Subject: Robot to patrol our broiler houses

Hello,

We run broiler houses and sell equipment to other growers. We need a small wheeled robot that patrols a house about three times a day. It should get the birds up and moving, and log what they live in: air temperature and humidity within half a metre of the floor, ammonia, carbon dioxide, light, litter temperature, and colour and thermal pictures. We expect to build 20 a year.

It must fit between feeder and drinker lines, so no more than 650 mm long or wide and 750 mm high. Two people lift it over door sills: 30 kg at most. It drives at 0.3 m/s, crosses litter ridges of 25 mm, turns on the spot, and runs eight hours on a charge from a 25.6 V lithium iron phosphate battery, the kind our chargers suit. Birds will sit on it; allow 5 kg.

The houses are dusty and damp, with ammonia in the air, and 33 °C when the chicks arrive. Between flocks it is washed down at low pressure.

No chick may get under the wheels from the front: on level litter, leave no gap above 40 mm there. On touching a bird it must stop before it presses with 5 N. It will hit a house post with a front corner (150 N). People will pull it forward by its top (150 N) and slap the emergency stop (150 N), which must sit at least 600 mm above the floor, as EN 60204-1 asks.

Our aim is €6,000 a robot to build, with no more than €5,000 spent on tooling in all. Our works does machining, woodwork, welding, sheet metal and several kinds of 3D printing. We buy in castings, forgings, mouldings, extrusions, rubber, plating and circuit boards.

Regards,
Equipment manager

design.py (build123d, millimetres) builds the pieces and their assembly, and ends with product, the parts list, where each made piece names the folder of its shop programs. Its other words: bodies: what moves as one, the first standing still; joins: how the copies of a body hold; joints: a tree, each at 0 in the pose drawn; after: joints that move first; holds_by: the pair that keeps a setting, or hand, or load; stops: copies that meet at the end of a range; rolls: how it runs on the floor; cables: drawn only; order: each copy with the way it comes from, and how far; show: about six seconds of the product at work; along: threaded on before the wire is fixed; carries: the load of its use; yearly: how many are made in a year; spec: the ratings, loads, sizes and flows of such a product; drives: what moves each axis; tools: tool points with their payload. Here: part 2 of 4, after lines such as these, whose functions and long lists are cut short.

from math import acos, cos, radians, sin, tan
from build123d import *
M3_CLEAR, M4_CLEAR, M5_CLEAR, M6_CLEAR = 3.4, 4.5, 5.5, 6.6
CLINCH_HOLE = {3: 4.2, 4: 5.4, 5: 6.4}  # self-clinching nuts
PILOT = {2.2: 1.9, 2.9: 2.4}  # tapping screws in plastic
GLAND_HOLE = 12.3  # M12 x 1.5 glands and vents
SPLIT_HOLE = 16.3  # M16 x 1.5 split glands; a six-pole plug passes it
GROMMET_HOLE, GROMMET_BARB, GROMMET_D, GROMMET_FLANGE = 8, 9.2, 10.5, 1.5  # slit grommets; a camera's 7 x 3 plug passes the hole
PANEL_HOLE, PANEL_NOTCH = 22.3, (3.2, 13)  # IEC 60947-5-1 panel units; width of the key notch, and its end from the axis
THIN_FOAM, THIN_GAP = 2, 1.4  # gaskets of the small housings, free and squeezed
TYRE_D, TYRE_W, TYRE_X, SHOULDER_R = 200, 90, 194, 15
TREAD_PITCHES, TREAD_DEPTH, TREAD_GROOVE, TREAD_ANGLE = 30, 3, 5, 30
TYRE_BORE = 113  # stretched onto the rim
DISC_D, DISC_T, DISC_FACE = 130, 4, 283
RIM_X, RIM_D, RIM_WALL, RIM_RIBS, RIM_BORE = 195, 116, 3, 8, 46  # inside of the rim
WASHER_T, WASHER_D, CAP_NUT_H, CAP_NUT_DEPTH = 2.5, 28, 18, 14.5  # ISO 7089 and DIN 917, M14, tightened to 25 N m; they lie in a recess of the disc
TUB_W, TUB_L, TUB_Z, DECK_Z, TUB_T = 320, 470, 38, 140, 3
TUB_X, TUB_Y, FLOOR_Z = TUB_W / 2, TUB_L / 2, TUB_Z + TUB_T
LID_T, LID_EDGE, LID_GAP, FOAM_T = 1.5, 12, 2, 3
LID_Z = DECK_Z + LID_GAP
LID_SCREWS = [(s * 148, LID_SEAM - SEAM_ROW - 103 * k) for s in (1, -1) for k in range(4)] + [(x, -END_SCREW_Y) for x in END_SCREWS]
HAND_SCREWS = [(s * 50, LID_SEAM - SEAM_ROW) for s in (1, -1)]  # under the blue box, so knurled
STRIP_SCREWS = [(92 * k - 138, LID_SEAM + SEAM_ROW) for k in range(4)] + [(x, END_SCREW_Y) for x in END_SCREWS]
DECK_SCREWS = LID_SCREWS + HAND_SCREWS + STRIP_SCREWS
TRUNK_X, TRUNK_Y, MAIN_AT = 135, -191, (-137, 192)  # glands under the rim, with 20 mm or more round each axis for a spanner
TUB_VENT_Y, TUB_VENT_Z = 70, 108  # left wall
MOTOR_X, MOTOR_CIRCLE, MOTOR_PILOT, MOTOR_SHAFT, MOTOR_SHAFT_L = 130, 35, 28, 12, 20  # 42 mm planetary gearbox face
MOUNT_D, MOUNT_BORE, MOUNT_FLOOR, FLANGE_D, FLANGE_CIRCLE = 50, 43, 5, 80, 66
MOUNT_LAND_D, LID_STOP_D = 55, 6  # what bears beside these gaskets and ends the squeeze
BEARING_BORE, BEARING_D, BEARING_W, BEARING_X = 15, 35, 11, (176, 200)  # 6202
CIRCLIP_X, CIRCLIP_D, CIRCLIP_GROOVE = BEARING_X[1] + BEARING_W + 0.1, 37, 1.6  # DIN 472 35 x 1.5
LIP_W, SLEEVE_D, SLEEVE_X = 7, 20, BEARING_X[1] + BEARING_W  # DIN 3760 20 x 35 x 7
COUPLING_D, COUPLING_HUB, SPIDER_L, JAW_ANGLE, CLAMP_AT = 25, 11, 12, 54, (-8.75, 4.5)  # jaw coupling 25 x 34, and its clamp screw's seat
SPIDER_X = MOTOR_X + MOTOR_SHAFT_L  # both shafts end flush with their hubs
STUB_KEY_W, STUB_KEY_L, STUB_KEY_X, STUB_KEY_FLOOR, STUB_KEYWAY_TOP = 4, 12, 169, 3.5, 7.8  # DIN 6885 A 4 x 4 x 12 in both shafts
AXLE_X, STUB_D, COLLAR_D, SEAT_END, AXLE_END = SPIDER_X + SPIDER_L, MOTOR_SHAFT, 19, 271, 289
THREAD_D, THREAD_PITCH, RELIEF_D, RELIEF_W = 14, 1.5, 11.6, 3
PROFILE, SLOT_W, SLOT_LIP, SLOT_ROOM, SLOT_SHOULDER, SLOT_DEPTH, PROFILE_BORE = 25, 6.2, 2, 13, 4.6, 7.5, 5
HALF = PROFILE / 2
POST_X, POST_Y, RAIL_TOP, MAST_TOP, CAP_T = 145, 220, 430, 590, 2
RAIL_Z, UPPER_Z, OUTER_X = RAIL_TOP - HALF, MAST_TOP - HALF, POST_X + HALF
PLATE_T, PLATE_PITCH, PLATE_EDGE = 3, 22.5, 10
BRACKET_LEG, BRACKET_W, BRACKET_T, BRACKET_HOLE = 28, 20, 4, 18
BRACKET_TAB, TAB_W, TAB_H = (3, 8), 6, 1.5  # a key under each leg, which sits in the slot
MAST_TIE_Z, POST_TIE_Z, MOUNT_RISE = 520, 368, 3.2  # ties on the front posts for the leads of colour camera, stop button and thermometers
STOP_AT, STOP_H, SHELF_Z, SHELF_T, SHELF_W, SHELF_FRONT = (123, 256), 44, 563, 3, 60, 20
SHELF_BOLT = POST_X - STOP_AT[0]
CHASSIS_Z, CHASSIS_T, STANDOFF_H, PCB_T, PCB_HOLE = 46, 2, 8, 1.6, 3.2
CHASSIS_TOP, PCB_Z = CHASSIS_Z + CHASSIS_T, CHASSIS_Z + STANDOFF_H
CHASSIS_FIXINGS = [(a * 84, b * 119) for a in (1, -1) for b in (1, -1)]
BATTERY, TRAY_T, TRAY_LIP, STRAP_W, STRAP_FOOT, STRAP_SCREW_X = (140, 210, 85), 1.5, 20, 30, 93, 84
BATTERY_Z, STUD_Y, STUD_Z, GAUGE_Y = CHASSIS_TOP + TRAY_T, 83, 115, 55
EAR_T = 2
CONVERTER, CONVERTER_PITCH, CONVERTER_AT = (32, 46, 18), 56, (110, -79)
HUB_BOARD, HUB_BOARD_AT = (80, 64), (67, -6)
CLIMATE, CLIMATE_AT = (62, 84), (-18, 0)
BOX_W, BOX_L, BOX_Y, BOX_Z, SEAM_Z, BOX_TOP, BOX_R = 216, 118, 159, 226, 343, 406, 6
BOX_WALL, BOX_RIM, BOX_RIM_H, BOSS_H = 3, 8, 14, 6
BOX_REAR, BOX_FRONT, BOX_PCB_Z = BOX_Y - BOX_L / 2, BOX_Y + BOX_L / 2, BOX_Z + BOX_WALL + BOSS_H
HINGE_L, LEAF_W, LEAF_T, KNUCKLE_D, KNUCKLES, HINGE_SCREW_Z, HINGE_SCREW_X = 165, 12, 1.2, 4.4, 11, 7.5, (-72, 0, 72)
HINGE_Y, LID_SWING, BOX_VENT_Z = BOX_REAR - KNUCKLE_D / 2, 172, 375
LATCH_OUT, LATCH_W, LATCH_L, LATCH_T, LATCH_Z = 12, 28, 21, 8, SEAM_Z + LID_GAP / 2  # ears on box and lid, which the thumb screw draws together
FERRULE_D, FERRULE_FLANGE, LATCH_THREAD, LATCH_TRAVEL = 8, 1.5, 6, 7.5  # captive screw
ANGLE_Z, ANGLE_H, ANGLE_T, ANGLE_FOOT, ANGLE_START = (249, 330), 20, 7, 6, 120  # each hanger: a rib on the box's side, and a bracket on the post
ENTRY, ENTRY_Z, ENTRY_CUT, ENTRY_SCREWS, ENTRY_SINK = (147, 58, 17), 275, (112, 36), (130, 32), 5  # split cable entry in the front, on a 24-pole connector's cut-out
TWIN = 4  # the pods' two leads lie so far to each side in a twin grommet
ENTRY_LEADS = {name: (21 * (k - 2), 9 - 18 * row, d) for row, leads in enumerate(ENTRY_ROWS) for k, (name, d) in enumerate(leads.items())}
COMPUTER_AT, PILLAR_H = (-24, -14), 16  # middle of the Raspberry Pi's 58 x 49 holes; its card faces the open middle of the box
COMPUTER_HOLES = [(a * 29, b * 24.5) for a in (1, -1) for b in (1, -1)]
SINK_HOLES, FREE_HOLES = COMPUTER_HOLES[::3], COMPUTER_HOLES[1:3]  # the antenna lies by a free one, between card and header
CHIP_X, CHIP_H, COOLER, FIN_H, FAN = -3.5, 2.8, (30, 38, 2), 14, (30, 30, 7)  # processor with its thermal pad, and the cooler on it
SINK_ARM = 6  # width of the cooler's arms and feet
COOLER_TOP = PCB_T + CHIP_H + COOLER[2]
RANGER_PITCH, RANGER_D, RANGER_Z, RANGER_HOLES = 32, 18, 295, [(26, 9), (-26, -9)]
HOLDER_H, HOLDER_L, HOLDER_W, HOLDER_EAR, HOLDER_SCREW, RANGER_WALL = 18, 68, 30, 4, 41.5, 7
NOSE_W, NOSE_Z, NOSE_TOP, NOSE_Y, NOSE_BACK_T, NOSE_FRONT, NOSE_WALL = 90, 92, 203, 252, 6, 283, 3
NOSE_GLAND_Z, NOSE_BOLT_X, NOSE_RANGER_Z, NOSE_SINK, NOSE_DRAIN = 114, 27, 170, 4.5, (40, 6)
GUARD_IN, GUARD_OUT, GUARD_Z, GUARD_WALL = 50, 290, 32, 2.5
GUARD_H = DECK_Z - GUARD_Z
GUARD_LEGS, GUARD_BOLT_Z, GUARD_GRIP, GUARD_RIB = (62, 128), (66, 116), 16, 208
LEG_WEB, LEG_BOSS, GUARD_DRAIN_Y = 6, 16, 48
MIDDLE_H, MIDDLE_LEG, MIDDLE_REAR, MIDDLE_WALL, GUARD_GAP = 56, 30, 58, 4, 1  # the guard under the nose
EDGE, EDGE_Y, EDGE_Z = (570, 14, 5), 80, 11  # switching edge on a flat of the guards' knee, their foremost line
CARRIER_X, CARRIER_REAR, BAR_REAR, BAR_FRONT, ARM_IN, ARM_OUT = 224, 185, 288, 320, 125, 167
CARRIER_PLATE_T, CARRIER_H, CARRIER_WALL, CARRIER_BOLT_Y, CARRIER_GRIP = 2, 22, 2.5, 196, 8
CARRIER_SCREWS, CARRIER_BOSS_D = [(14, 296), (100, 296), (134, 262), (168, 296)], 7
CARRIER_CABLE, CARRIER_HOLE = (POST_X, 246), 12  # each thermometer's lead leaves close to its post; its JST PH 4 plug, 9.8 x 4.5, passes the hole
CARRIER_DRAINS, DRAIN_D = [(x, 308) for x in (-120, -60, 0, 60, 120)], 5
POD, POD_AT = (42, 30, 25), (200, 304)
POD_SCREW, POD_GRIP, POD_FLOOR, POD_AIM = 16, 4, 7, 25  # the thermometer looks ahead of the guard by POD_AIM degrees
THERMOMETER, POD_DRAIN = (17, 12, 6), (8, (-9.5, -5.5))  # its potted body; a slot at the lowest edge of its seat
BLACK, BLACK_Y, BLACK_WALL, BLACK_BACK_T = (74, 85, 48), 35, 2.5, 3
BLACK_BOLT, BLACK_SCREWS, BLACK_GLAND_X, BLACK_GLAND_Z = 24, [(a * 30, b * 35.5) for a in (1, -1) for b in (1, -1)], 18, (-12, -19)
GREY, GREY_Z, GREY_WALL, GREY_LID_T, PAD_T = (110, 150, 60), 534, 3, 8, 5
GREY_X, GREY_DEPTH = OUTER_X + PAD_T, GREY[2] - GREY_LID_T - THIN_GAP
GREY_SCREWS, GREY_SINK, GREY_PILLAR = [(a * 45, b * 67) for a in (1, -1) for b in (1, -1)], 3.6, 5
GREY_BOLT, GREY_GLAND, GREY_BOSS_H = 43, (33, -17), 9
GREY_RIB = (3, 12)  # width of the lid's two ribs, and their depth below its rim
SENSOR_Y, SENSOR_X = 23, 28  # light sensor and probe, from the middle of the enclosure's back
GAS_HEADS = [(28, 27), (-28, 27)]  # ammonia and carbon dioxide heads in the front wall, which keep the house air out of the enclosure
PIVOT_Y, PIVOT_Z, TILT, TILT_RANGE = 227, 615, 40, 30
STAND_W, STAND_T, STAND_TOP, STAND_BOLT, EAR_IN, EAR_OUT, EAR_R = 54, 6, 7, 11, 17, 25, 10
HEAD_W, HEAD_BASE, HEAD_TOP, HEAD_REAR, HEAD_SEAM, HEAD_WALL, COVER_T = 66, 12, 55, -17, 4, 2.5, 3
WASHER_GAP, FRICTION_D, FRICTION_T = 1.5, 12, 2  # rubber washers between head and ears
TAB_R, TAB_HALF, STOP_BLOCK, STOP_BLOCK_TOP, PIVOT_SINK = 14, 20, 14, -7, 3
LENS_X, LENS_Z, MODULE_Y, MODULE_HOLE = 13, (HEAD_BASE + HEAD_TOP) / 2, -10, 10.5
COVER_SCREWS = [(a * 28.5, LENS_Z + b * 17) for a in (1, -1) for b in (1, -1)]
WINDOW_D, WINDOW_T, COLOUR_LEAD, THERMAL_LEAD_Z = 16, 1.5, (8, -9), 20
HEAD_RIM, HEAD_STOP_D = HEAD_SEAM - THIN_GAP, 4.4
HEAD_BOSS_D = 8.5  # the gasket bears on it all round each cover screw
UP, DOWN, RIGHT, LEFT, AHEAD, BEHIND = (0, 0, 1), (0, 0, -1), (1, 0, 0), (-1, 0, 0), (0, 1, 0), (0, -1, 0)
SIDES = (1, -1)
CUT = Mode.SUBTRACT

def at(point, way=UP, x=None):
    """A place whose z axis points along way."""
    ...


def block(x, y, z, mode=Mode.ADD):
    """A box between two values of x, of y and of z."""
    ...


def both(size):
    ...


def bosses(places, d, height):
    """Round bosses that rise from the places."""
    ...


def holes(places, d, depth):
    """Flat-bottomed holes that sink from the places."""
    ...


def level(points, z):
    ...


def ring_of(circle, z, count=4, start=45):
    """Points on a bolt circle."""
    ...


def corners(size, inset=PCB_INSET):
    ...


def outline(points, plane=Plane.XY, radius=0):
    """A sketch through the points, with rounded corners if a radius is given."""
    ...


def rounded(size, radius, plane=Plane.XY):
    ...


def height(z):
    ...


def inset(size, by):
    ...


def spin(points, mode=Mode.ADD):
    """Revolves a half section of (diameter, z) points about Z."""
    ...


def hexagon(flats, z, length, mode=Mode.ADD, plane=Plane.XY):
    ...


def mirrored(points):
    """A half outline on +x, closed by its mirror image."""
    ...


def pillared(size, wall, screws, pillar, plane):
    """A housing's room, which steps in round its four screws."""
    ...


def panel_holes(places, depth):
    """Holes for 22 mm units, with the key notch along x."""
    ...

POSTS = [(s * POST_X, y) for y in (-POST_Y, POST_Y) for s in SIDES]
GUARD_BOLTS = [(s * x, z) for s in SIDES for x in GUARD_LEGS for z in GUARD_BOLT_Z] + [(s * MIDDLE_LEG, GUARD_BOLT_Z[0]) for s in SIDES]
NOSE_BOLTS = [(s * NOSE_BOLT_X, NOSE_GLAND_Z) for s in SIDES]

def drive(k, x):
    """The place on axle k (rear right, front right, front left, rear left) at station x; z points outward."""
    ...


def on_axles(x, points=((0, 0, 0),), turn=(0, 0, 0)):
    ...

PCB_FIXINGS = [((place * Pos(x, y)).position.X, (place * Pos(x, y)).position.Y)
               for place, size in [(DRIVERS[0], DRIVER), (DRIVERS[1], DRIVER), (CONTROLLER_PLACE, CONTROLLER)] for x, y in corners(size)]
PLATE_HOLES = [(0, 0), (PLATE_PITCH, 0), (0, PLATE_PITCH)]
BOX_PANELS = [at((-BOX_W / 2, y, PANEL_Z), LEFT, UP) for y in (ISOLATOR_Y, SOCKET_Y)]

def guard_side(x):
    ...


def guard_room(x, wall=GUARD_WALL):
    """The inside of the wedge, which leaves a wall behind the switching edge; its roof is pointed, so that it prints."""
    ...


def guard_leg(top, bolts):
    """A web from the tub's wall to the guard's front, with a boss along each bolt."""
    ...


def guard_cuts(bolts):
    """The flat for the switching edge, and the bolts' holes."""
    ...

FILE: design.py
def make_right_guard():
    """A closed hollow wedge on two legs, with a drain in each cell; origin on the tub's front wall, in the robot's middle."""
    heights, (inner, outer) = [z - GUARD_Z for z in GUARD_BOLT_Z], GUARD_LEGS
    cells = [(inner, outer - LEG_WEB / 2), (outer + LEG_WEB / 2, GUARD_RIB), (GUARD_RIB + GUARD_WALL, GUARD_OUT - 3.5)]
    with BuildPart() as part:
        extrude(guard_side(GUARD_IN), GUARD_OUT - GUARD_IN, dir=RIGHT)
        chamfer(part.faces().sort_by(Axis.X)[-1].edges(), 1.5)
        for start, end in [(GUARD_IN, inner), *cells]:
            extrude(guard_room(start), end - start, dir=RIGHT, mode=CUT)
        with Locations((inner, 0), (outer, 0)):
            add(guard_leg(GUARD_H, heights))
        holes([((start + end) / 2, GUARD_DRAIN_Y, GUARD_WALL) for start, end in cells], DRAIN_D, GUARD_WALL)
        guard_cuts([(x, z) for x in GUARD_LEGS for z in heights])
    return part.part


def make_middle_guard():
    """Carries the guards' front and floor on under the nose, so that no chick gets between them."""
    half, bolt = GUARD_IN - GUARD_GAP, GUARD_BOLT_Z[0] - GUARD_Z
    with BuildPart() as part:
        extrude(guard_side(0), half, both=True)
        extrude(guard_room(0, MIDDLE_WALL), half, both=True, mode=CUT)
        block(both(2 * GUARD_IN), (MIDDLE_REAR, EDGE_Y + EDGE[2]), (0, MIDDLE_H), Mode.INTERSECT)
        with Locations(*[(s * MIDDLE_LEG, 0) for s in SIDES]):
            add(guard_leg(MIDDLE_H, [bolt]))
        guard_cuts([(s * MIDDLE_LEG, bolt) for s in SIDES])
        holes([at((0, EDGE_Y, EDGE_Z), AHEAD)], 8, MIDDLE_WALL + 1)  # the edge's lead
    return part.part


def make_left_guard():
    with BuildPart() as part:
        add(mirror(make_right_guard(), Plane.YZ, mode=Mode.PRIVATE))
    return part.part


# ---------------------------------------------------------------- carrier; origin above the middle between the front posts
CARRIER_BOSSES = CARRIER_SCREWS + [(POD_AT[0] + s * POD_SCREW, POD_AT[1]) for s in SIDES]
POD_SEAT = Pos(0, 0, POD_FLOOR - POD[2]) * Rot(POD_AIM, 0, 0)


def from_posts(points):
    return [(x, y - POST_Y) for x, y in points]


def carrier_plan(by=0, z=0):
    """The whole carrier from above: a bar on two arms."""
    rear, bar, front = CARRIER_REAR + by, BAR_REAR + by, BAR_FRONT - by
    half = [(ARM_IN + by, bar), (ARM_IN + by, rear), (ARM_OUT - by, rear), (ARM_OUT - by, bar), (CARRIER_X - by, bar), (CARRIER_X - by, front)]
    return outline(mirrored(from_posts(half)), height(z), radius=9 - by)


def make_carrier_plate():
    both_sides = lambda points: level(mirrored(from_posts(points)), CARRIER_PLATE_T)
    with BuildPart() as part:
        extrude(carrier_plan(), CARRIER_PLATE_T, dir=UP)
        for s in SIDES:
            block((s * POST_X - HALF - 0.3, s * POST_X + HALF + 0.3), both(PROFILE + 0.6), (0, CARRIER_PLATE_T), CUT)
        holes(both_sides([(POST_X, CARRIER_BOLT_Y)]), M5_CLEAR, CARRIER_PLATE_T)
        holes(both_sides(CARRIER_BOSSES), M3_CLEAR, CARRIER_PLATE_T)
        holes(both_sides([POD_AT]), 16, CARRIER_PLATE_T)
        holes(both_sides([CARRIER_CABLE]), CARRIER_HOLE, CARRIER_PLATE_T)
        holes(level(from_posts(CARRIER_DRAINS), CARRIER_PLATE_T), DRAIN_D, CARRIER_PLATE_T)
    return part.part


def make_right_carrier():
    """Half of the carrier: a channel over the drained plate, closed at the seam, with a socket round the post."""
    inner, middle, arm, outer, pod_out, pod_in = from_posts(CARRIER_BOSSES)
    rear, front, rise = BAR_REAR + 1 - POST_Y, BAR_FRONT - 1 - POST_Y, (0, CARRIER_H - 2)
    web = lambda centre: [centre + side for side in both(CARRIER_BOSS_D)]
    with BuildPart() as part:
        extrude(carrier_plan(), CARRIER_H, dir=UP)
        chamfer(part.faces().sort_by(Axis.Z)[-1].edges(), 2)
        extrude(carrier_plan(CARRIER_WALL), CARRIER_H - 3, dir=UP, mode=CUT)
        split(bisect_by=Plane.YZ)
        block((0, CARRIER_WALL), (rear, front), rise)
        for x, end in ((ARM_IN, front), (ARM_OUT - CARRIER_WALL, outer[1])):  # the arm's walls run on into the bar; the outer one leaves a way for the lead
            block((x, x + CARRIER_WALL), (HALF, end), rise)
        block((ARM_IN + 2, ARM_OUT - 2), (CARRIER_REAR + 4 - POST_Y, HALF + 5), (0, CARRIER_H - 2))
        block((POST_X - HALF - 0.25, POST_X + HALF + 0.25), both(PROFILE + 0.5), (0, CARRIER_H), CUT)
        holes([(POST_X, CARRIER_BOLT_Y - POST_Y, CARRIER_H)], 10.5, CARRIER_H - CARRIER_GRIP)
        holes([(POST_X, CARRIER_BOLT_Y - POST_Y, CARRIER_GRIP)], M5_CLEAR, CARRIER_GRIP)
        bosses(level(from_posts(CARRIER_BOSSES), 0), CARRIER_BOSS_D, CARRIER_H - 2)
        for x, y in (inner, middle, outer, pod_in):  # each boss is one with a wall, so that the plate closes the channel against twisting
            block(web(x), (rear, y), rise)
        for (x, y), wall in ((arm, ARM_IN + 1), (pod_out, CARRIER_X - 1)):
            block((wall, x), web(y), rise)
        holes([at(point, DOWN) for point in level(from_posts(CARRIER_BOSSES), 0)], PILOT[2.9], 10)
    return part.part


def make_left_carrier():
    with BuildPart() as part:
        add(mirror(make_right_carrier(), Plane.YZ, mode=Mode.PRIVATE))
    return part.part


def make_pod():
    """A drained cup under the carrier's tip, screwed on from below, for a thermometer that looks at the litter; origin on its rim."""
    with BuildPart() as part:
        extrude(rounded(POD, 6), -POD[2])
        chamfer(part.faces().sort_by(Axis.Z)[0].edges(), 5)
        extrude(rounded((20, POD[1] - 6), 2), -14, mode=CUT)
        extrude(rounded(inset(THERMOMETER, -0.5), 0.5, Plane(POD_SEAT)), 9, mode=CUT)
        block(both(POD_DRAIN[0]), POD_DRAIN[1], (-POD[2], 0), CUT)
        holes([POD_SEAT], 8.4, POD[2])
        holes([(s * POD_SCREW, 0, 0) for s in SIDES], M3_CLEAR, POD_GRIP)
        holes([(s * POD_SCREW, 0, -POD_GRIP) for s in SIDES], 6, POD[2])
    return part.part


# ---------------------------------------------------------------- black housing and grey enclosure; x forward, y up, z away from the frame
def black_room(z):
    return pillared(BLACK, BLACK_WALL, BLACK_SCREWS[0], 5, height(z))


def make_black_housing():
    """A hood on the back plate; four stops end the gasket's squeeze."""
    rim = BLACK_BACK_T + THIN_GAP
    with BuildPart() as part:
        extrude(rounded(BLACK, 4, height(rim)), BLACK[2] - rim)
        chamfer(part.faces().sort_by(Axis.Z)[-1].edges(), 2)
        extrude(black_room(rim), BLACK[2] - 3 - rim, dir=UP, mode=CUT)
        bosses(level(BLACK_SCREWS, BLACK_BACK_T), LID_STOP_D, THIN_GAP)
        holes([at(point, DOWN) for point in level(BLACK_SCREWS, BLACK_BACK_T)], PILOT[2.9], 11)
        holes([at((s * BLACK[0] / 2, y, BLACK_GLAND_X), (s, 0, 0)) for s, y in zip((-1, 1), BLACK_GLAND_Z)], GLAND_HOLE, BLACK_WALL)
    return part.part


CONVERTER_STUDS = [(0, s * CONVERTER_PITCH / 2) for s in SIDES]


def make_black_back():
    """An aluminium plate that leads the converter's 2.3 W into the side rail."""
    with BuildPart() as part:
        extrude(rounded(BLACK, 4), BLACK_BACK_T)
        holes(level(BLACK_SCREWS, BLACK_BACK_T), M3_CLEAR, BLACK_BACK_T)
        holes([(s * BLACK_BOLT, 0, BLACK_BACK_T) for s in SIDES], M5_CLEAR, BLACK_BACK_T)
        holes(level(CONVERTER_STUDS, BLACK_BACK_T), 3, BLACK_BACK_T)  # self-clinching studs M3
    return part.part


def make_black_gasket():
    with BuildPart() as part:
        extrude(rounded(BLACK, 4), THIN_FOAM)
        extrude(black_room(0), THIN_FOAM, dir=UP, mode=CUT)
        holes(level(BLACK_SCREWS, THIN_FOAM), LID_STOP_D + 0.5, THIN_FOAM)
    return part.part


CLIMATE_FIXINGS = [(CLIMATE_AT[0] + x, CLIMATE_AT[1] + y) for x, y in corners(CLIMATE)]
GAS_SEATS = [at((GREY[0] / 2, y, z), RIGHT, UP) for y, z in GAS_HEADS]


def grey_room(z):
    return pillared(GREY, GREY_WALL, GREY_SCREWS[0], GREY_PILLAR, height(z))


def make_enclosure():
    with BuildPart() as part:
        extrude(rounded(GREY, 3), GREY_DEPTH)
        extrude(grey_room(GREY_WALL), GREY_DEPTH, dir=UP, mode=CUT)
        bosses(level(CLIMATE_FIXINGS, GREY_WALL), 6.5, GREY_BOSS_H)
        holes(level(CLIMATE_FIXINGS, GREY_WALL + GREY_BOSS_H), PILOT[2.9], 7)
        holes(level(GREY_SCREWS, GREY_DEPTH), 4, 7)  # M3 inserts
        holes([(0, s * GREY_BOLT, GREY_WALL) for s in SIDES], M5_CLEAR, GREY_WALL)
        holes([(*GREY_GLAND, GREY_WALL)], SPLIT_HOLE, GREY_WALL)
        holes([at((SENSOR_Y, GREY[1] / 2, SENSOR_X), AHEAD)], 16.3, GREY_WALL)
        holes([at((SENSOR_Y, -GREY[1] / 2, SENSOR_X), BEHIND)], GLAND_HOLE, GREY_WALL)
        panel_holes(GAS_SEATS, GREY_WALL)
    return part.part


def make_enclosure_lid():
    """A rib from screw to screw keeps each long side down on the gasket."""
    (x, y), (width, depth), roof = GREY_SCREWS[0], GREY_RIB, GREY_LID_T - GREY_WALL
    foot = y - GREY_PILLAR - 0.5
    rib = mirrored([(y, roof), (y, 0), (foot, 0), (foot - depth, -depth)])
    with BuildPart() as part:
        extrude(rounded(GREY, 3), GREY_LID_T)
        chamfer(part.faces().sort_by(Axis.Z)[-1].edges(), 2)
        extrude(grey_room(0), GREY_LID_T - GREY_WALL, dir=UP, mode=CUT)
        for s in SIDES:
            extrude(outline(rib, Plane.YZ.offset(s * x)), width / 2, both=True)
        bosses(level(GREY_SCREWS, -THIN_GAP), LID_STOP_D, THIN_GAP)
        holes(level(GREY_SCREWS, GREY_LID_T), M3_CLEAR, GREY_LID_T + THIN_GAP)
        holes(level(GREY_SCREWS, GREY_LID_T), 6, GREY_SINK)
    return part.part


def make_enclosure_gasket():
    with BuildPart() as part:
        extrude(rounded(GREY, 3), THIN_FOAM)
        extrude(grey_room(0), THIN_FOAM, dir=UP, mode=CUT)
        holes(level(GREY_SCREWS, THIN_FOAM), LID_STOP_D + 0.5, THIN_FOAM)
    return part.part


def make_enclosure_pad():
    """A spacer behind the enclosure, with two lips that hold it square on the post."""
    with BuildPart() as part:
        extrude(rounded((GREY[0] - 4, 26), 3), PAD_T)
        for s in SIDES:
            block((s * (HALF + 0.2), s * (HALF + 4)), both(26), (-4, 0))
        holes([(0, 0, PAD_T)], M5_CLEAR, PAD_T)
    return part.part


# ---------------------------------------------------------------- camera; origin on the tilt axis
def sector(middle, half, radius):
    """A wedge in the YZ plane; middle is measured from straight down toward +y."""
    ray = lambda angle: (radius * sin(radians(angle)), -radius * cos(radians(angle)))
    with BuildSketch(Plane.YZ) as sketch:
        with BuildLine():
            Polyline(ray(middle - half), (0, 0), ray(middle + half))
            ThreePointArc(ray(middle + half), ray(middle), ray(middle - half))
        make_face()
    return sketch.sketch


def make_camera_stand():
    """A saddle on the upper rail, with two ears and a pocket that ends the tilt."""
    rail, face = MAST_TOP - PIVOT_Z, POST_Y - HALF - PIVOT_Y
    with BuildPart() as part:
        block(both(STAND_W), (face - STAND_T, face), (rail - PROFILE + 1, rail + STAND_TOP))
        block(both(STAND_W), (face, STOP_BLOCK), (rail, rail + STAND_TOP))
        block(both(2 * EAR_OUT), both(2 * STOP_BLOCK), (rail + STAND_TOP, STOP_BLOCK_TOP))
        block(both(2 * EAR_OUT), both(2 * EAR_R), (STOP_BLOCK_TOP, 0))
        bosses([at((-EAR_OUT, 0, 0), RIGHT)], 2 * EAR_R, 2 * EAR_OUT)
        block(both(2 * EAR_IN), both(3 * EAR_R), (STOP_BLOCK_TOP, EAR_R), CUT)
        holes([at((EAR_IN, 0, 0), RIGHT)], 2 * EAR_R + 1, 2 * EAR_IN)
        extrude(sector(0, TILT_RANGE + TAB_HALF, TAB_R + 0.5), 7, both=True, mode=CUT)
        holes([at((EAR_OUT, 0, 0), RIGHT)], 4.3, 2 * EAR_OUT)
        holes([at((EAR_OUT, 0, 0), RIGHT)], 7.6, PIVOT_SINK)
        hexagon(7.3, -EAR_OUT, PIVOT_SINK, CUT, Plane.YZ)
        holes([at((s * STAND_BOLT, face, UPPER_Z - PIVOT_Z), AHEAD) for s in SIDES], M5_CLEAR, STAND_T)
    return part.part


def head_outline(y, by=0):
    return rounded(inset((HEAD_W, HEAD_TOP - HEAD_BASE), by), 3.5 - by, Plane(origin=(0, y, LENS_Z), x_dir=RIGHT, z_dir=BEHIND))


MODULE_FIXINGS = [(s * LENS_X + k * MODULE_HOLE, LENS_Z + k * MODULE_HOLE) for s in SIDES for k in SIDES]


def make_camera_head():
    """Drawn level: y is the line of sight."""
    barrel, floor = EAR_IN - WASHER_GAP, HEAD_REAR + HEAD_WALL
    with BuildPart() as part:
        extrude(head_outline(HEAD_RIM), HEAD_RIM - HEAD_REAR)
        extrude(head_outline(HEAD_RIM, HEAD_WALL), HEAD_RIM - floor, mode=CUT)
        bosses([at((x, floor, z), AHEAD) for x, z in COVER_SCREWS], HEAD_BOSS_D, HEAD_RIM - floor)
        bosses([at((x, HEAD_RIM, z), AHEAD) for x, z in COVER_SCREWS], HEAD_STOP_D, THIN_GAP)
        bosses([at((x, floor, z), AHEAD) for x, z in MODULE_FIXINGS], 4.6, MODULE_Y - floor)
        bosses([at((-barrel, 0, 0), RIGHT)], 2 * EAR_R, 2 * barrel)
        block(both(2 * barrel), (-EAR_R, HEAD_RIM), (0, HEAD_BASE))
        extrude(sector(TILT, TAB_HALF, TAB_R), 6, both=True)
        holes([at((barrel, 0, 0), RIGHT)], 4.3, 2 * barrel)
        holes([at((x, HEAD_SEAM, z), AHEAD) for x, z in COVER_SCREWS], PILOT[2.2], 8)
        holes([at((x, MODULE_Y, z), AHEAD) for x, z in MODULE_FIXINGS], PILOT[2.2], 5.4)
        bosses([(*COLOUR_LEAD, HEAD_BASE)], GROMMET_D + 2, COVER_T)
        holes([(*COLOUR_LEAD, HEAD_BASE + COVER_T)], GROMMET_HOLE, COVER_T)
        holes([(*COLOUR_LEAD, HEAD_BASE)], GROMMET_BARB + 0.6, HEAD_BASE + EAR_R)  # room for the grommet's barb; runs on as a groove in the barrel
    return part.part


def make_camera_cover():
    front = HEAD_SEAM + COVER_T
    with BuildPart() as part:
        extrude(head_outline(front), COVER_T)
        holes([at((x, front, z), AHEAD) for x, z in COVER_SCREWS], 2.5, COVER_T)
        holes([at((s * LENS_X, front, LENS_Z), AHEAD) for s in SIDES], 12, COVER_T)
        holes([at((s * LENS_X, front, LENS_Z), AHEAD) for s in SIDES], WINDOW_D + 0.3, WINDOW_T)
        holes([at((-LENS_X, front, THERMAL_LEAD_Z), AHEAD)], GROMMET_HOLE, COVER_T)
    return part.part


def make_camera_gasket():
    size, screws = (HEAD_W, HEAD_TOP - HEAD_BASE), [(x, z - LENS_Z) for x, z in COVER_SCREWS]
    with BuildPart() as part:
        extrude(rounded(size, 3.5), THIN_FOAM)
        extrude(pillared(size, HEAD_WALL, screws[0], 4.5, Plane.XY), THIN_FOAM, dir=UP, mode=CUT)
        holes(level(screws, THIN_FOAM), HEAD_STOP_D + 0.4, THIN_FOAM)
    return part.part


def make_friction_washer():
    with BuildPart() as part:
        bosses([(0, 0, 0)], FRICTION_D, FRICTION_T)
        holes([(0, 0, FRICTION_T)], 4.3, FRICTION_T)
    return part.part


def make_camera_window():
    with BuildPart() as part:
        bosses([(0, 0, 0)], WINDOW_D, WINDOW_T)
    return part.part


# ---------------------------------------------------------------- bought parts, to their catalogue sizes
def turned_part(points):
    with BuildPart() as part:
        spin(points)
    return part.part


def ring(bore, outside, length):
    return turned_part([(bore, 0), (outside, 0), (outside, length), (bore, length)])


def screw(d, length, head, flats):
    """A shank below z = 0 under a head of (diameter, z) points, with a hexagon socket."""
    with BuildPart() as part:
        spin([(0, -length), (0.8 * d, -length), (d, 0.12 * d - length), (d, 0), *head, (0, head[-1][1])])
        hexagon(flats, head[-1][1] * 0.45, d, CUT)
    return part.part


def cap_screw(d, length):
    across, flats = {3: (5.5, 2.5), 4: (7, 3), 5: (8.5, 4), 6: (10, 5)}[d]  # ISO 4762
    return screw(d, length, [(across, 0), (across, 0.9 * d), (0.9 * across, d)], flats)


def button_screw(d, length):
    across, flats = {3: (5.7, 2), 4: (7.6, 2.5), 5: (9.5, 3)}[d]  # ISO 7380
    return screw(d, length, [(across, 0), (across, 0.08 * d), (0.9 * across, 0.22 * d), (0.45 * across, 0.55 * d)], flats)


def tapping_screw(d, length):
    return turned_part([(0, -length), (0.2 * d, -length), (d, 0.8 * d - length), (d, 0), (1.9 * d, 0), (1.9 * d, 0.48 * d), (1.24 * d, 0.83 * d), (0, 0.83 * d)])


def countersunk_screw(d, length):
    return turned_part([(0, -length), (0.7 * d, -length), (d, 0.3 * d - length), (d, -0.4 * d), (1.8 * d, 0), (0, 0)])


def stud(d, length):
    return turned_part([(0, 0), (d, 0), (d, length - 0.12 * d), (0.76 * d, length), (0, length)])


def nut(d, flats, thickness):
    with BuildPart() as part:
        hexagon(flats, 0, thickness)
        spin([(d, 0), (flats, 0), (1.3 * flats, 0.09 * flats), (1.3 * flats, thickness - 0.09 * flats), (flats, thickness), (d, thickness)] if thickness > 0.2 * flats
             else [(d, 0), (2 * flats, 0), (2 * flats, thickness), (d, thickness)], Mode.INTERSECT)
    return part.part


def lock_nut(d):
    flats, body, collar = {3: (5.5, 2.4, 5), 4: (7, 3.2, 6.4)}[d]  # ISO 10511
    with BuildPart() as part:
        hexagon(flats, 0, body)
        bosses([(0, 0, body)], collar, d + 1 - body)
        holes([(0, 0, d + 1)], d, d + 1)
    return part.part


def cap_nut():
    with BuildPart() as part:
        hexagon(21, 0, CAP_NUT_H)
        spin([(THREAD_D, 0), (25, 0), (25, CAP_NUT_H - 2), (20, CAP_NUT_H), (0, CAP_NUT_H), (0, CAP_NUT_DEPTH), (THREAD_D, CAP_NUT_DEPTH)], Mode.INTERSECT)
    return part.part


def insert(d, length):
    return turned_part([(d, 0), (d + 1, 0), (d + 1, -length), (d, -length)])


def clinch_nut(d):
    across, body = {3: (6.3, 1.5), 4: (7.9, 2)}[d]
    return turned_part([(d, -0.9), (CLINCH_HOLE[d], -0.9), (CLINCH_HOLE[d], 0), (across, 0), (across, body), (d, body)])


def blind_nut(d):
    """A self-clinching nut with a closed end, which keeps the tub tight."""
    across, barrel = {4: (7.9, 5.2), 5: (8.7, 6)}[d]
    return turned_part([(d, -0.9), (CLINCH_HOLE[d], -0.9), (CLINCH_HOLE[d], 0), (across, 0), (across, 2.5), (barrel, 2.5), (barrel, 11.2), (0, 11.2), (0, 10), (d, 10)])


def slot_nut():
    """Its sprung ball bears on the slot's floor, so it stays where it is set. Origin on the profile's face; the slot runs along x."""
    with BuildPart() as part:
        extrude(outline(mirrored([(2.9, -0.5), (2.9, -SLOT_LIP), (6.2, -SLOT_LIP), (6.2, -4.4), (4.2, -6.4)]), Plane.YZ.offset(2)), 7, both=True)
        with Locations((6, 0, 1.5 - SLOT_DEPTH)):
            Sphere(1.5)
        holes([(0, 0, 0)], 5, 7)
    return part.part


def corner_bracket():
    """Origin in the corner; one leg along x, one along z."""
    with BuildPart() as part:
        extrude(outline([(0, 0), (BRACKET_LEG, 0), (BRACKET_LEG, BRACKET_T), (BRACKET_T, BRACKET_LEG), (0, BRACKET_LEG)], Plane.XZ), BRACKET_W / 2, both=True)
        block((BRACKET_T, BRACKET_LEG), both(BRACKET_W - 5), (BRACKET_T, BRACKET_LEG), CUT)
        block(BRACKET_TAB, both(TAB_W), (-TAB_H, 0))
        block((-TAB_H, 0), both(TAB_W), BRACKET_TAB)
        holes([(BRACKET_HOLE, 0, BRACKET_T), at((BRACKET_T, 0, BRACKET_HOLE), RIGHT)], M5_CLEAR, BRACKET_T)
    return part.part


def post_cap():
    with BuildPart() as part:
        extrude(rounded((PROFILE, PROFILE), 1.5), CAP_T)
        bosses([at((0, 0, 0), DOWN)], PROFILE_BORE + 0.08, 7)
    return part.part


def cable_tie():
    """Drawn tight round a profile and a cable on its +x face."""
    with BuildPart() as part:
        for grown, mode in ((1.2, Mode.ADD), (0, CUT)):
            side = HALF + grown
            extrude(outline([(-side, -side), (side, -side), (side + 7, 0), (side, side), (-side, side)], radius=1.5 + grown), 2, both=True, mode=mode)
        block((-11, -5), (HALF + 1, HALF + 5), both(6))
    return part.part


def tie_mount():
    """Locked in a slot, with its tie drawn tight round three leads; origin on the profile's face, the slot along x."""
    loop = Plane(origin=(0, 0, MOUNT_RISE), x_dir=AHEAD, z_dir=RIGHT)
    with BuildPart() as part:
        extrude(outline(mirrored([(8, 1.2), (8, 0), (SLOT_W / 2, 0), (SLOT_W / 2, -SLOT_LIP), (5.5, -SLOT_LIP), (5.5, -4)]), Plane.YZ), 3, both=True)
        extrude(rounded((13.8, 6.4), 3.1, loop), 2, both=True)
        extrude(rounded((11.4, 4), 1.9, loop), 3, both=True, mode=CUT)
    return part.part


def gland():
    with BuildPart() as part:
        spin([(0, -8), (12, -8), (12, 5.5), (16.7, 5.5), (16.7, 16.5), (12, 22), (0, 22)])
        hexagon(15, 0, 3.5)
        holes([(0, 0, 22)], 6.5, 30)
    return part.part


def split_gland():
    """Its halves close round a lead that has its plugs on; drawn whole."""
    with BuildPart() as part:
        spin([(0, -10), (16, -10), (16, 4), (20, 4), (20, 17), (15, 20), (0, 20)])
        hexagon(20, 0, 4)
        holes([(0, 0, 20)], 6.5, 30)
    return part.part

def cable_entry():
    """A frame whose rails open to take leads with their plugs on, each in a slit grommet; drawn whole."""
    with BuildPart() as part:
        extrude(rounded(ENTRY, 5), ENTRY[2])
        for name, (x, y, d) in ENTRY_LEADS.items():
            holes([(x + s * TWIN, -y, ENTRY[2]) for s in (SIDES if name == "pods" else [0])], d, ENTRY[2])
        holes(level(corners(ENTRY_SCREWS, 0), ENTRY[2]), M4_CLEAR, ENTRY[2])
        holes(level(corners(ENTRY_SCREWS, 0), ENTRY[2]), 8, ENTRY_SINK)
    return part.part


def grommet(wall, hole=GROMMET_HOLE):
    """The wall lies between its flange, inside, and a barb. Slit along one side, to close tight round a 3.5 mm lead; the slit is left out."""
    groove, top, bottom = hole + 0.3, GROMMET_FLANGE, -wall - GROMMET_FLANGE
    barb, flange = (d + hole - GROMMET_HOLE for d in (GROMMET_BARB, GROMMET_D))
    return turned_part([(3.5, bottom), (hole, bottom), (barb, -wall - 0.5), (barb, -wall), (groove, -wall), (groove, 0), (flange, 0), (flange, top), (3.5, top)])


def lead_tie():
    """Drawn tight on a lead, against the inside of its grommet: a pull goes into the wall, and not into the plug."""
    with BuildPart() as part:
        add(ring(3.5, 5.7, 2.5))
        block((2.3, 6), both(4.5), (0, 3.6))
    return part.part


def switching_edge():
    """Two contact strips in a sealed jacket with a bead; origin in the middle of its back."""
    length, width, thickness = EDGE
    with BuildPart() as part:
        extrude(outline(mirrored([(width / 2, 0), (width / 2, 3), (3, 3), (1.5, thickness)]), Plane.YZ, radius=0.8), length / 2, both=True)
    return part.part


def vent():
    return turned_part([(6, -10), (12, -10), (12, 0), (18, 0), (18, 4), (14, 7), (0, 7), (0, 5), (6, 5)])


def panel_unit(front, depth):
    """A 22 mm panel unit: its front as (diameter, z) points, a key, and a body behind the thread."""
    with BuildPart() as part:
        spin([(0, -depth), (19, -depth), (19, -12), (22, -12), (22, 0), *front, (0, front[-1][1])])
        block((10, PANEL_NOTCH[1] - 0.3), both(PANEL_NOTCH[0] - 0.3), (-2.5, 0))
    return part.part


def stop_button():
    return panel_unit([(30, 0), (30, 8), (24, 10), (24, STOP_H - 13), (40, STOP_H - 11), (40, STOP_H - 5), (28, STOP_H)], 36)


def gas_head():
    """A sealed head; the air reaches its cell through a membrane in the front."""
    return panel_unit([(30, 0), (30, 20), (28, 22), (20, 22), (20, 21)], 18)


def isolator():
    with BuildPart() as part:
        add(panel_unit([(29, 0), (29, 3), (20, 6)], 30))
        extrude(rounded((22, 6), 2, height(6)), 14)
    return part.part


def gearmotor():
    """Gearbox, motor and encoder cap behind the face at z = 0."""
    with BuildPart() as part:
        spin([(0, -122), (35, -122), (38, -120), (38, -106), (41, -106), (41, -48), (39, -48), (39, -46), (42, -46), (42, 0), (MOTOR_PILOT, 0), (MOTOR_PILOT, 2),
              (MOTOR_SHAFT + 0.06, 2), (MOTOR_SHAFT + 0.06, -14), (0, -14)])
        holes(ring_of(MOTOR_CIRCLE, 0), 4, 9)
    return part.part


def gearmotor_shaft():
    """With its key."""
    with BuildPart() as part:
        spin([(0, -13.9), (MOTOR_SHAFT, -13.9), (MOTOR_SHAFT, MOTOR_SHAFT_L - 0.5), (MOTOR_SHAFT - 1, MOTOR_SHAFT_L), (0, MOTOR_SHAFT_L)])
        with BuildSketch(Plane(origin=(STUB_KEY_FLOOR, 0, MOTOR_SHAFT_L - STUB_KEY_L / 2 - 0.5), x_dir=UP, z_dir=RIGHT)):
            SlotOverall(STUB_KEY_L, STUB_KEY_W)
        extrude(amount=STUB_KEY_W)
    return part.part


def claws(middles, angle, length):
    """Sectors of the coupling's section, outside the spider's core."""
    section = outline([(STUB_KEYWAY_TOP + 0.2, 0), (COUPLING_D / 2, 0), (COUPLING_D / 2, length), (STUB_KEYWAY_TOP + 0.2, length)], Plane.XZ)
    for middle in middles:
        revolve(section.rotate(Axis.Z, middle - angle / 2), Axis.Z, angle)


def coupling_hub():
    """Keyed, slit and clamped; origin on the face that its two jaws stand on."""
    x, seat = CLAMP_AT
    with BuildPart() as part:
        spin([(STUB_D, 0), (COUPLING_D, 0), (COUPLING_D, -COUPLING_HUB), (STUB_D + 0.6, -COUPLING_HUB), (STUB_D, 0.3 - COUPLING_HUB)])
        claws((45, 225), JAW_ANGLE, SPIDER_L - 1)
        block((0, STUB_KEYWAY_TOP), both(STUB_KEY_W + 0.04), (-COUPLING_HUB, 0), CUT)
        block((-COUPLING_D, 0), both(1), (-COUPLING_HUB, 0), CUT)
        for d, start, depth in ((3, seat, 15), (M3_CLEAR, seat, seat), (6, seat + 10, 10)):
            holes([at((x, start, -COUPLING_HUB / 2), AHEAD)], d, depth)
    return part.part


def spider():
    with BuildPart() as part:
        bosses([(0, 0, 0)], 2 * STUB_KEYWAY_TOP + 0.6, SPIDER_L)
        claws(range(0, 360, 90), 90 - JAW_ANGLE, SPIDER_L)
    return part.part


def o_ring(groove, bore):
    with BuildPart() as part:
        Torus((groove + bore) / 4, 0.75)
    return part.part


def circlip():
    with BuildPart() as part:
        add(ring(31, CIRCLIP_D, 1.5))
        block((0, CIRCLIP_D), both(8), (0, 1.5), CUT)
    return part.part


def lip_seal():
    """A main lip, and a dust lip at its outer face."""
    return turned_part([(BEARING_D, 0), (BEARING_D, LIP_W), (SLEEVE_D - 0.2, LIP_W), (SLEEVE_D - 0.2, LIP_W - 0.6), (SLEEVE_D + 2, 5), (SLEEVE_D + 2, 4), (SLEEVE_D - 0.4, 2),
                        (SLEEVE_D + 1, 0.5), (24, 0.5), (24, 5), (32, 5), (32, 0)])


def v_ring():
    """Stretched onto the sleeve, with which it turns; its lip wipes the seal's outer face and throws the litter off."""
    bore = SLEEVE_D - 1.2
    return turned_part([(bore, 2), (26.5, -0.2), (28, -0.2), (22.5, 2.8), (28, 2.8), (28, 6), (bore, 6)])


def key(width, length):
    with BuildPart() as part:
        with BuildSketch():
            SlotOverall(length, width + 0.02)
        extrude(amount=width)
    return part.part


def tyre():
    """A carcass under slanted tread blocks; origin in the middle."""
    def section(radius, width, shoulder):
        bead, seat = (DISC_FACE - RIM_X) / 2 - DISC_T + 0.2, DISC_D / 2 + 0.5
        half = [(TYRE_BORE / 2, bead), (seat, bead), (seat + 1, width / 2), (radius, width / 2)]
        with BuildSketch(Plane.XZ) as sketch:
            add(outline(half + [(r, -z) for r, z in reversed(half)]))
            fillet(sketch.vertices().group_by(Axis.X)[-1], shoulder)
        return sketch.sketch
    pitch = 360 / TREAD_PITCHES
    with BuildPart() as part:
        revolve(section(TYRE_D / 2, TYRE_W, SHOULDER_R), Axis.Z)
        with Locations(*[Rot(0, 0, pitch * (k + (s + 1) / 4 + 0.25)) * Pos(TYRE_D / 2, 0, s * 26) * Rot(s * TREAD_ANGLE, 0, 0) for k in range(TREAD_PITCHES) for s in SIDES]):
            Box(SHOULDER_R + 8, TREAD_GROOVE, 58, mode=CUT)
        revolve(section(TYRE_D / 2 - TREAD_DEPTH, TYRE_W - 2, SHOULDER_R - 1), Axis.Z)
    return part.part


def battery():
    with BuildPart() as part:
        block(both(BATTERY[0]), both(BATTERY[1]), (0, BATTERY[2]))
        fillet(part.edges(), 4)
        bosses([at((-BATTERY[0] / 2, s * STUD_Y, STUD_Z - BATTERY_Z), LEFT) for s in SIDES], 12, 8)
        bosses([at((BATTERY[0] / 2, GAUGE_Y, STUD_Z - BATTERY_Z), RIGHT)], 10, 5)  # the gauge's socket
    return part.part


def eared_unit(size, pitch, ribs=0):
    """A unit with a screw ear at each end along y; ribs are a converter's fins or a strip's barriers."""
    with BuildPart() as part:
        extrude(rounded(size, 2), size[2])
        extrude(rounded((12, pitch + 9), 4), EAR_T)
        holes([(0, s * pitch / 2, EAR_T) for s in SIDES], M3_CLEAR, EAR_T)
        for k in range(1, ribs + 1):
            y = size[1] * (k / (ribs + 1) - 0.5)
            block(both(size[0]), (y - 0.6, y + 0.6), (size[2], size[2] + 3))
    return part.part


def computer():
    with BuildPart() as part:
        extrude(rounded((85, 56), 3, Plane(origin=(10, 0, 0))), PCB_T)
        holes(level(COMPUTER_HOLES, PCB_T), 2.7, PCB_T)
        for y in (-19, -1, 18):  # USB and network sockets
            block((37, 54.5), (y - 7, y + 7), (PCB_T, 17))
        block(both(51), (22, 27), (PCB_T, 10))  # 40-pin header
        block([CHIP_X + side for side in both(15)], (-3, 12), (PCB_T, PCB_T + CHIP_H))  # processor
        block((-31, -19), both(13), (-1.6, 0))  # card socket
        block((-35, -20), both(11), (-1.3, -0.3))  # microSD card
    return part.part


def heat_sink():
    """Fins on a plate that lies on the processor, held by two arms that leave the antenna's corner open; origin as the computer's."""
    plate, edge = (COOLER_TOP - COOLER[2], COOLER_TOP), COOLER[1] / 2
    with BuildPart() as part:
        block([CHIP_X + side for side in both(COOLER[0])], both(COOLER[1]), plate)
        for s, (x, y) in zip(SIDES, SINK_HOLES):
            block((CHIP_X, x), (s * (edge - SINK_ARM), s * edge), plate)
            block([x + side for side in both(SINK_ARM)], (s * (edge - SINK_ARM), y), plate)
        bosses(level(SINK_HOLES, PCB_T), SINK_ARM, COOLER_TOP - PCB_T)
        holes(level(SINK_HOLES, COOLER_TOP), 2.7, COOLER_TOP)
        with Locations((CHIP_X, 0, COOLER_TOP)):
            with GridLocations(0, 4, 1, 10):
                Box(COOLER[0], 1, FIN_H, align=(Align.CENTER, Align.CENTER, Align.MIN))
    return part.part


def fan():
    """Frame, hub and struts; the blades are left out."""
    with BuildPart() as part:
        extrude(rounded(FAN, 3), FAN[2])
        holes([(0, 0, FAN[2])], FAN[0] - 2, FAN[2])
        bosses([(0, 0, 0)], 15, FAN[2] - 1)
        with PolarLocations(FAN[0] / 4, 4, 45):
            Box(FAN[0] / 2, 2, 1.5, align=(Align.CENTER, Align.CENTER, Align.MIN))
    return part.part


def ranger():
    """Two sealed transducers on a potted body, with its lead moulded in."""
    with BuildPart() as part:
        block(both(58), both(24), (-PCB_T, 0))
        bosses([(s * RANGER_PITCH / 2, 0, 0) for s in SIDES], RANGER_D, 12)
        holes([(s * RANGER_PITCH / 2, 0, 12) for s in SIDES], RANGER_D - 4, 4)
        holes(level(RANGER_HOLES, 0), 2.4, PCB_T)
        block(both(44), both(24), (-8, -PCB_T))
    return part.part


def camera_module():
    with BuildPart() as part:
        block(both(25), both(25), (0, PCB_T))
        bosses([(0, 0, PCB_T)], 14, 6)
        bosses([(0, 0, PCB_T)], 11.6, 13)
        holes([(k * MODULE_HOLE, -k * MODULE_HOLE, PCB_T) for k in SIDES], 2.4, PCB_T)
    return part.part


def thermal_window():
    return turned_part([(0, 0), (WINDOW_D, 0), (WINDOW_D, WINDOW_T), (0, WINDOW_T)])


def thermometer():
    """A sensor can on a potted body, with its lead moulded in."""
    with BuildPart() as part:
        block(both(THERMOMETER[0]), both(THERMOMETER[1]), (0, THERMOMETER[2]))
        bosses([at((0, 0, 0), DOWN)], 8.2, 8)
    return part.part


def light_sensor():
    return turned_part([(0, -14), (16, -14), (16, 0), (20, 0), (20, 3), (17, 3), (17, 8), (36, 9), (43, 14), (45, 31), (0, 31)])


def light_dome():
    with BuildPart() as part:
        Sphere(18, arc_size1=0, align=(Align.CENTER, Align.CENTER, Align.MIN))
    return part.part


def probe():
    return turned_part([(0, -11), (12, -11), (12, 0), (16, 0), (16, 37), (13, 39), (0, 39)])


def lamp():
    with BuildPart() as part:
        spin([(0, 0), (5.8, 0), (5.8, 1), (5, 1), (5, 6.1), (3.5, 7.9), (0, 8.6)])
        block(both(3), both(0.5), (-4, 0))
    return part.part


def hinge_leaf(side):
    """One leaf of the piano hinge with its knuckles; the fixed one (side -1) has the pin."""
    pitch, wall = HINGE_L / KNUCKLES, KNUCKLE_D / 2
    with BuildPart() as part:
        block(both(HINGE_L), (wall - LEAF_T, wall), (side * (wall + 0.2), side * LEAF_W))
        for k in range(side > 0, KNUCKLES, 2):
            start = k * pitch - HINGE_L / 2 + 0.1
            bosses([at((start, 0, 0), RIGHT)], KNUCKLE_D, pitch - 0.2)
            block((start, start + pitch - 0.2), (wall - LEAF_T, wall), (0, side * LEAF_W))
        if side > 0:
            holes([at((HINGE_L / 2, 0, 0), RIGHT)], 2.06, HINGE_L)
        else:
            bosses([at((1 - HINGE_L / 2, 0, 0), RIGHT)], 2, HINGE_L - 2)
        with Locations(*[at((x, wall - LEAF_T, side * HINGE_SCREW_Z), BEHIND) for x in HINGE_SCREW_X]):
            CounterSinkHole(1.55, 2.7, LEAF_T, 90)
    return part.part


def knurled_screw():
    return turned_part([(0, -12), (3.2, -12), (4, -11.5), (4, 0), (16, 0), (16, 3.5), (0, 3.5)])


def thumb_screw():
    """A captive screw, whose waist runs in the ferrule's lip; origin where its thread begins."""
    head = LATCH_T + FERRULE_FLANGE
    return turned_part([(0, -LATCH_THREAD), (3.2, -LATCH_THREAD), (4, 0.5 - LATCH_THREAD), (4, 0), (3, 0), (3, head), (16, head), (16, head + 7), (14, head + 8), (0, head + 8)])


def ferrule():
    top = LATCH_T + FERRULE_FLANGE
    return turned_part([(4.1, 0), (FERRULE_D, 0), (FERRULE_D, LATCH_T), (12, LATCH_T), (12, top), (3.1, top), (3.1, LATCH_TRAVEL), (4.1, LATCH_TRAVEL)])


# ---------------------------------------------------------------- where the copies stand
def slot(point, way, along, grip):
    """A slot nut under a profile's face, and the place of its screw."""
    nut_place = at(point, way, along)
    return nut_place, nut_place * Pos(0, 0, grip)


FLIP = Rot(180, 0, 0)
CORNER_PLATES = [at((OUTER_X, -POST_Y, RAIL_Z), RIGHT, DOWN), at((-OUTER_X, -POST_Y, RAIL_Z), LEFT, AHEAD)]
CORNER_BRACKETS = ([at((s * POST_X, POST_Y - HALF, RAIL_Z - HALF), DOWN, BEHIND) for s in SIDES]
                   + [at((s * (POST_X - HALF), POST_Y, UPPER_Z - HALF), DOWN, (-s, 0, 0)) for s in SIDES])
HOLDERS = [at((s * OUTER_X, POST_Y, RANGER_Z), (s, 0, 0), (0, 0, -s)) for s in SIDES]
RANGERS = [holder * Pos(0, 0, HOLDER_H - RANGER_WALL) for holder in HOLDERS] + [at((0, NOSE_FRONT - RANGER_WALL, NOSE_RANGER_Z), AHEAD)]
BLACK_PLACE, GREY_PLACE = at((OUTER_X, BLACK_Y, RAIL_Z), RIGHT), at((GREY_X, POST_Y, GREY_Z), RIGHT)
HEAD_PLACE = Pos(0, PIVOT_Y, PIVOT_Z) * Rot(-TILT, 0, 0)
HUB_PLACE = Pos(HUB_BOARD_AT[0], BOX_Y + HUB_BOARD_AT[1], BOX_PCB_Z) * Rot(0, 0, -90)
COMPUTER_PLACE = Pos(COMPUTER_AT[0], BOX_Y + COMPUTER_AT[1], BOX_Z + BOX_WALL + PILLAR_H) * Rot(0, 0, 180)
FAN_PLACE, EDGE_PLACE = COMPUTER_PLACE * Pos(CHIP_X, 0, COOLER_TOP + FIN_H), at((0, TUB_Y + EDGE_Y, GUARD_Z + EDGE_Z), AHEAD)
CLIMATE_PLACE = GREY_PLACE * Pos(*CLIMATE_AT, GREY_WALL + GREY_BOSS_H)
STOP_PLACE, ENTRY_PLACE, LATCH_PLACE = at((*STOP_AT, SHELF_Z), UP, AHEAD), at((0, BOX_FRONT, ENTRY_Z), AHEAD), Pos(0, BOX_FRONT + LATCH_OUT, LATCH_Z)
CARRIER_Z = RAIL_TOP + CARRIER_PLATE_T
THERMOMETERS = [Pos(x, y, RAIL_TOP) * POD_SEAT for x, y in mirrored([POD_AT])]
GROMMETS = [HEAD_PLACE * Pos(*COLOUR_LEAD, HEAD_BASE + COVER_T), HEAD_PLACE * at((-LENS_X, HEAD_SEAM, THERMAL_LEAD_Z), BEHIND),  # on the walls' inner faces
            *[Pos(x, y, CARRIER_Z) for x, y in mirrored([CARRIER_CABLE])]]

SLOTS = {  # right side first
    "Plate": [slot((s * OUTER_X, y - POST_Y, RAIL_Z - z), (s, 0, 0), BEHIND if y else UP, PLATE_T) for s in SIDES for y, z in PLATE_HOLES],
    "Bracket": [pair for s in SIDES for pair in (slot((s * POST_X, POST_Y - HALF - BRACKET_HOLE, RAIL_Z - HALF), DOWN, AHEAD, BRACKET_T),
                                                 slot((s * POST_X, POST_Y - HALF, RAIL_Z - HALF - BRACKET_HOLE), BEHIND, UP, BRACKET_T))]
    + [pair for s in SIDES for pair in (slot((s * (POST_X - HALF - BRACKET_HOLE), POST_Y, UPPER_Z - HALF), DOWN, (s, 0, 0), BRACKET_T),
                                        slot((s * (POST_X - HALF), POST_Y, UPPER_Z - HALF - BRACKET_HOLE), (-s, 0, 0), UP, BRACKET_T))],
    "Hanger": [slot((s * POST_X, POST_Y - HALF, z), BEHIND, UP, ANGLE_FOOT) for s in SIDES for z in ANGLE_Z],
    "Holder": [slot((s * OUTER_X, POST_Y, RANGER_Z + k * HOLDER_SCREW), (s, 0, 0), UP, HOLDER_EAR) for s in SIDES for k in (-1, 1)],
    "Carrier": [slot((s * POST_X, CARRIER_BOLT_Y, RAIL_TOP), UP, AHEAD, CARRIER_PLATE_T + CARRIER_GRIP) for s in SIDES],
    "Back": [slot((OUTER_X, BLACK_Y + k * BLACK_BOLT, RAIL_Z), RIGHT, AHEAD, BLACK_BACK_T) for k in (-1, 1)],
    "Enclosure": [slot((OUTER_X, POST_Y, GREY_Z + k * GREY_BOLT), RIGHT, UP, PAD_T + GREY_WALL) for k in (-1, 1)],
    "Stand": [slot((k * STAND_BOLT, POST_Y - HALF, UPPER_Z), BEHIND, RIGHT, STAND_T) for k in (-1, 1)],
    "Shelf": [slot((STOP_AT[0] + k * SHELF_BOLT, POST_Y + HALF, UPPER_Z), AHEAD, way, SHELF_T) for k, way in ((-1, LEFT), (1, DOWN))],
}
GLANDS = ([(at((x, y, DECK_Z - TUB_T), DOWN), TUB_T) for x, y in ((TRUNK_X, TRUNK_Y), MAIN_AT)]  # for leads that end in ferrules
          + [(BLACK_PLACE * at((s * BLACK[0] / 2, y, BLACK_GLAND_X), (s, 0, 0), UP), BLACK_WALL) for s, y in zip((-1, 1), BLACK_GLAND_Z)])
SPLIT_GLANDS = [(at((-TRUNK_X, TRUNK_Y, DECK_Z - TUB_T), DOWN), TUB_T), (at((0, TUB_Y - TUB_T, NOSE_GLAND_Z), BEHIND), TUB_T),  # for leads with a plug at each end
                (GREY_PLACE * at((*GREY_GLAND, 0), DOWN), GREY_WALL)]
VENTS = [(at((-TUB_X, TUB_VENT_Y, TUB_VENT_Z), LEFT), TUB_T), (at((0, BOX_REAR, BOX_VENT_Z), BEHIND), BOX_WALL)]
PANELS = [(place, BOX_WALL) for place in BOX_PANELS] + [(STOP_PLACE, SHELF_T)] + [(GREY_PLACE * seat, GREY_WALL) for seat in GAS_SEATS]
LIGHT = (GREY_PLACE * at((SENSOR_Y, GREY[1] / 2, SENSOR_X), AHEAD), GREY_WALL)
PROBE = (GREY_PLACE * at((SENSOR_Y, -GREY[1] / 2, SENSOR_X), BEHIND), GREY_WALL)
COUPLING_HUBS = [place for k in range(4) for place in (drive(k, SPIDER_X), drive(k, AXLE_X) * FLIP)]
CLAMP_SEAT = at((*CLAMP_AT, -COUPLING_HUB / 2), AHEAD)


def behind(units):
    """The places of the nuts behind the walls that these units pass."""
    return [place * Pos(0, 0, -wall) * FLIP for place, wall in units]


def standing(points, z, way=UP):
    return [at(point, way) for point in level(points, z)]


PLACES = {
    "Tub": [Pos(0, 0, TUB_Z)],
    "Rear wall": [at((0, TUB_T - TUB_Y, FLOOR_Z), BEHIND)],
    "Front wall": [at((0, TUB_Y, FLOOR_Z), BEHIND)],
    "Tub rim": [Pos(0, 0, DECK_Z - TUB_T)],
    "Post foot": standing(POSTS, TUB_Z),
    "Lid gasket": [Pos(0, 0, DECK_Z)],
    "Lid": [Pos(0, 0, LID_Z)],
    "Front strip": [Pos(0, 0, LID_Z)],
    "Lid nut": standing(DECK_SCREWS, DECK_Z - TUB_T, DOWN),
    "Lid spacer": standing(DECK_SCREWS, DECK_Z),
    "Lid screw": standing(LID_SCREWS, LID_Z + LID_T),
    "Lid hand screw": standing(HAND_SCREWS, LID_Z + LID_T),
    "Strip screw": standing(STRIP_SCREWS, LID_Z + LID_T),
    "Side nut": on_axles(TUB_X - TUB_T, ring_of(FLANGE_CIRCLE, 0), (180, 0, 0)),
    "Front nut": [at((x, TUB_Y - TUB_T, z), BEHIND) for x, z in GUARD_BOLTS + NOSE_BOLTS],
    "Floor standoff": standing(CHASSIS_FIXINGS, TUB_Z),
    "Gland": [place for place, _ in GLANDS],
    "Gland nut": behind(GLANDS),
    "Split gland": [place for place, _ in SPLIT_GLANDS],
    "Split gland nut": behind(SPLIT_GLANDS),
    "Cable entry": [ENTRY_PLACE],
    "Entry screw": [ENTRY_PLACE * place for place in standing(corners(ENTRY_SCREWS, 0), ENTRY[2] - ENTRY_SINK)],
    "Entry nut": [ENTRY_PLACE * place for place in standing(corners(ENTRY_SCREWS, 0), -BOX_WALL, DOWN)],
    "Grommet": GROMMETS[:2],
    "Carrier grommet": GROMMETS[2:],
    "Lead tie": [place * Pos(0, 0, GROMMET_FLANGE) for place in GROMMETS],
    "Vent": [place for place, _ in VENTS],
    "Vent nut": behind(VENTS),
    "Isolator": [PANELS[0][0]],
    "Charge socket": [PANELS[1][0]],
    "Stop shelf": standing([STOP_AT], SHELF_Z),
    "Stop button": [STOP_PLACE],
    "Ammonia head": [PANELS[3][0]],
    "Carbon dioxide head": [PANELS[4][0]],
    "Panel nut": behind(PANELS),
    "Board plate": [Pos(0, 0, CHASSIS_Z)],
    "Board plate screw": standing(CHASSIS_FIXINGS, CHASSIS_TOP),
    "Board standoff": standing(PCB_FIXINGS, CHASSIS_Z),
    "Board screw": standing(PCB_FIXINGS, PCB_Z + PCB_T),
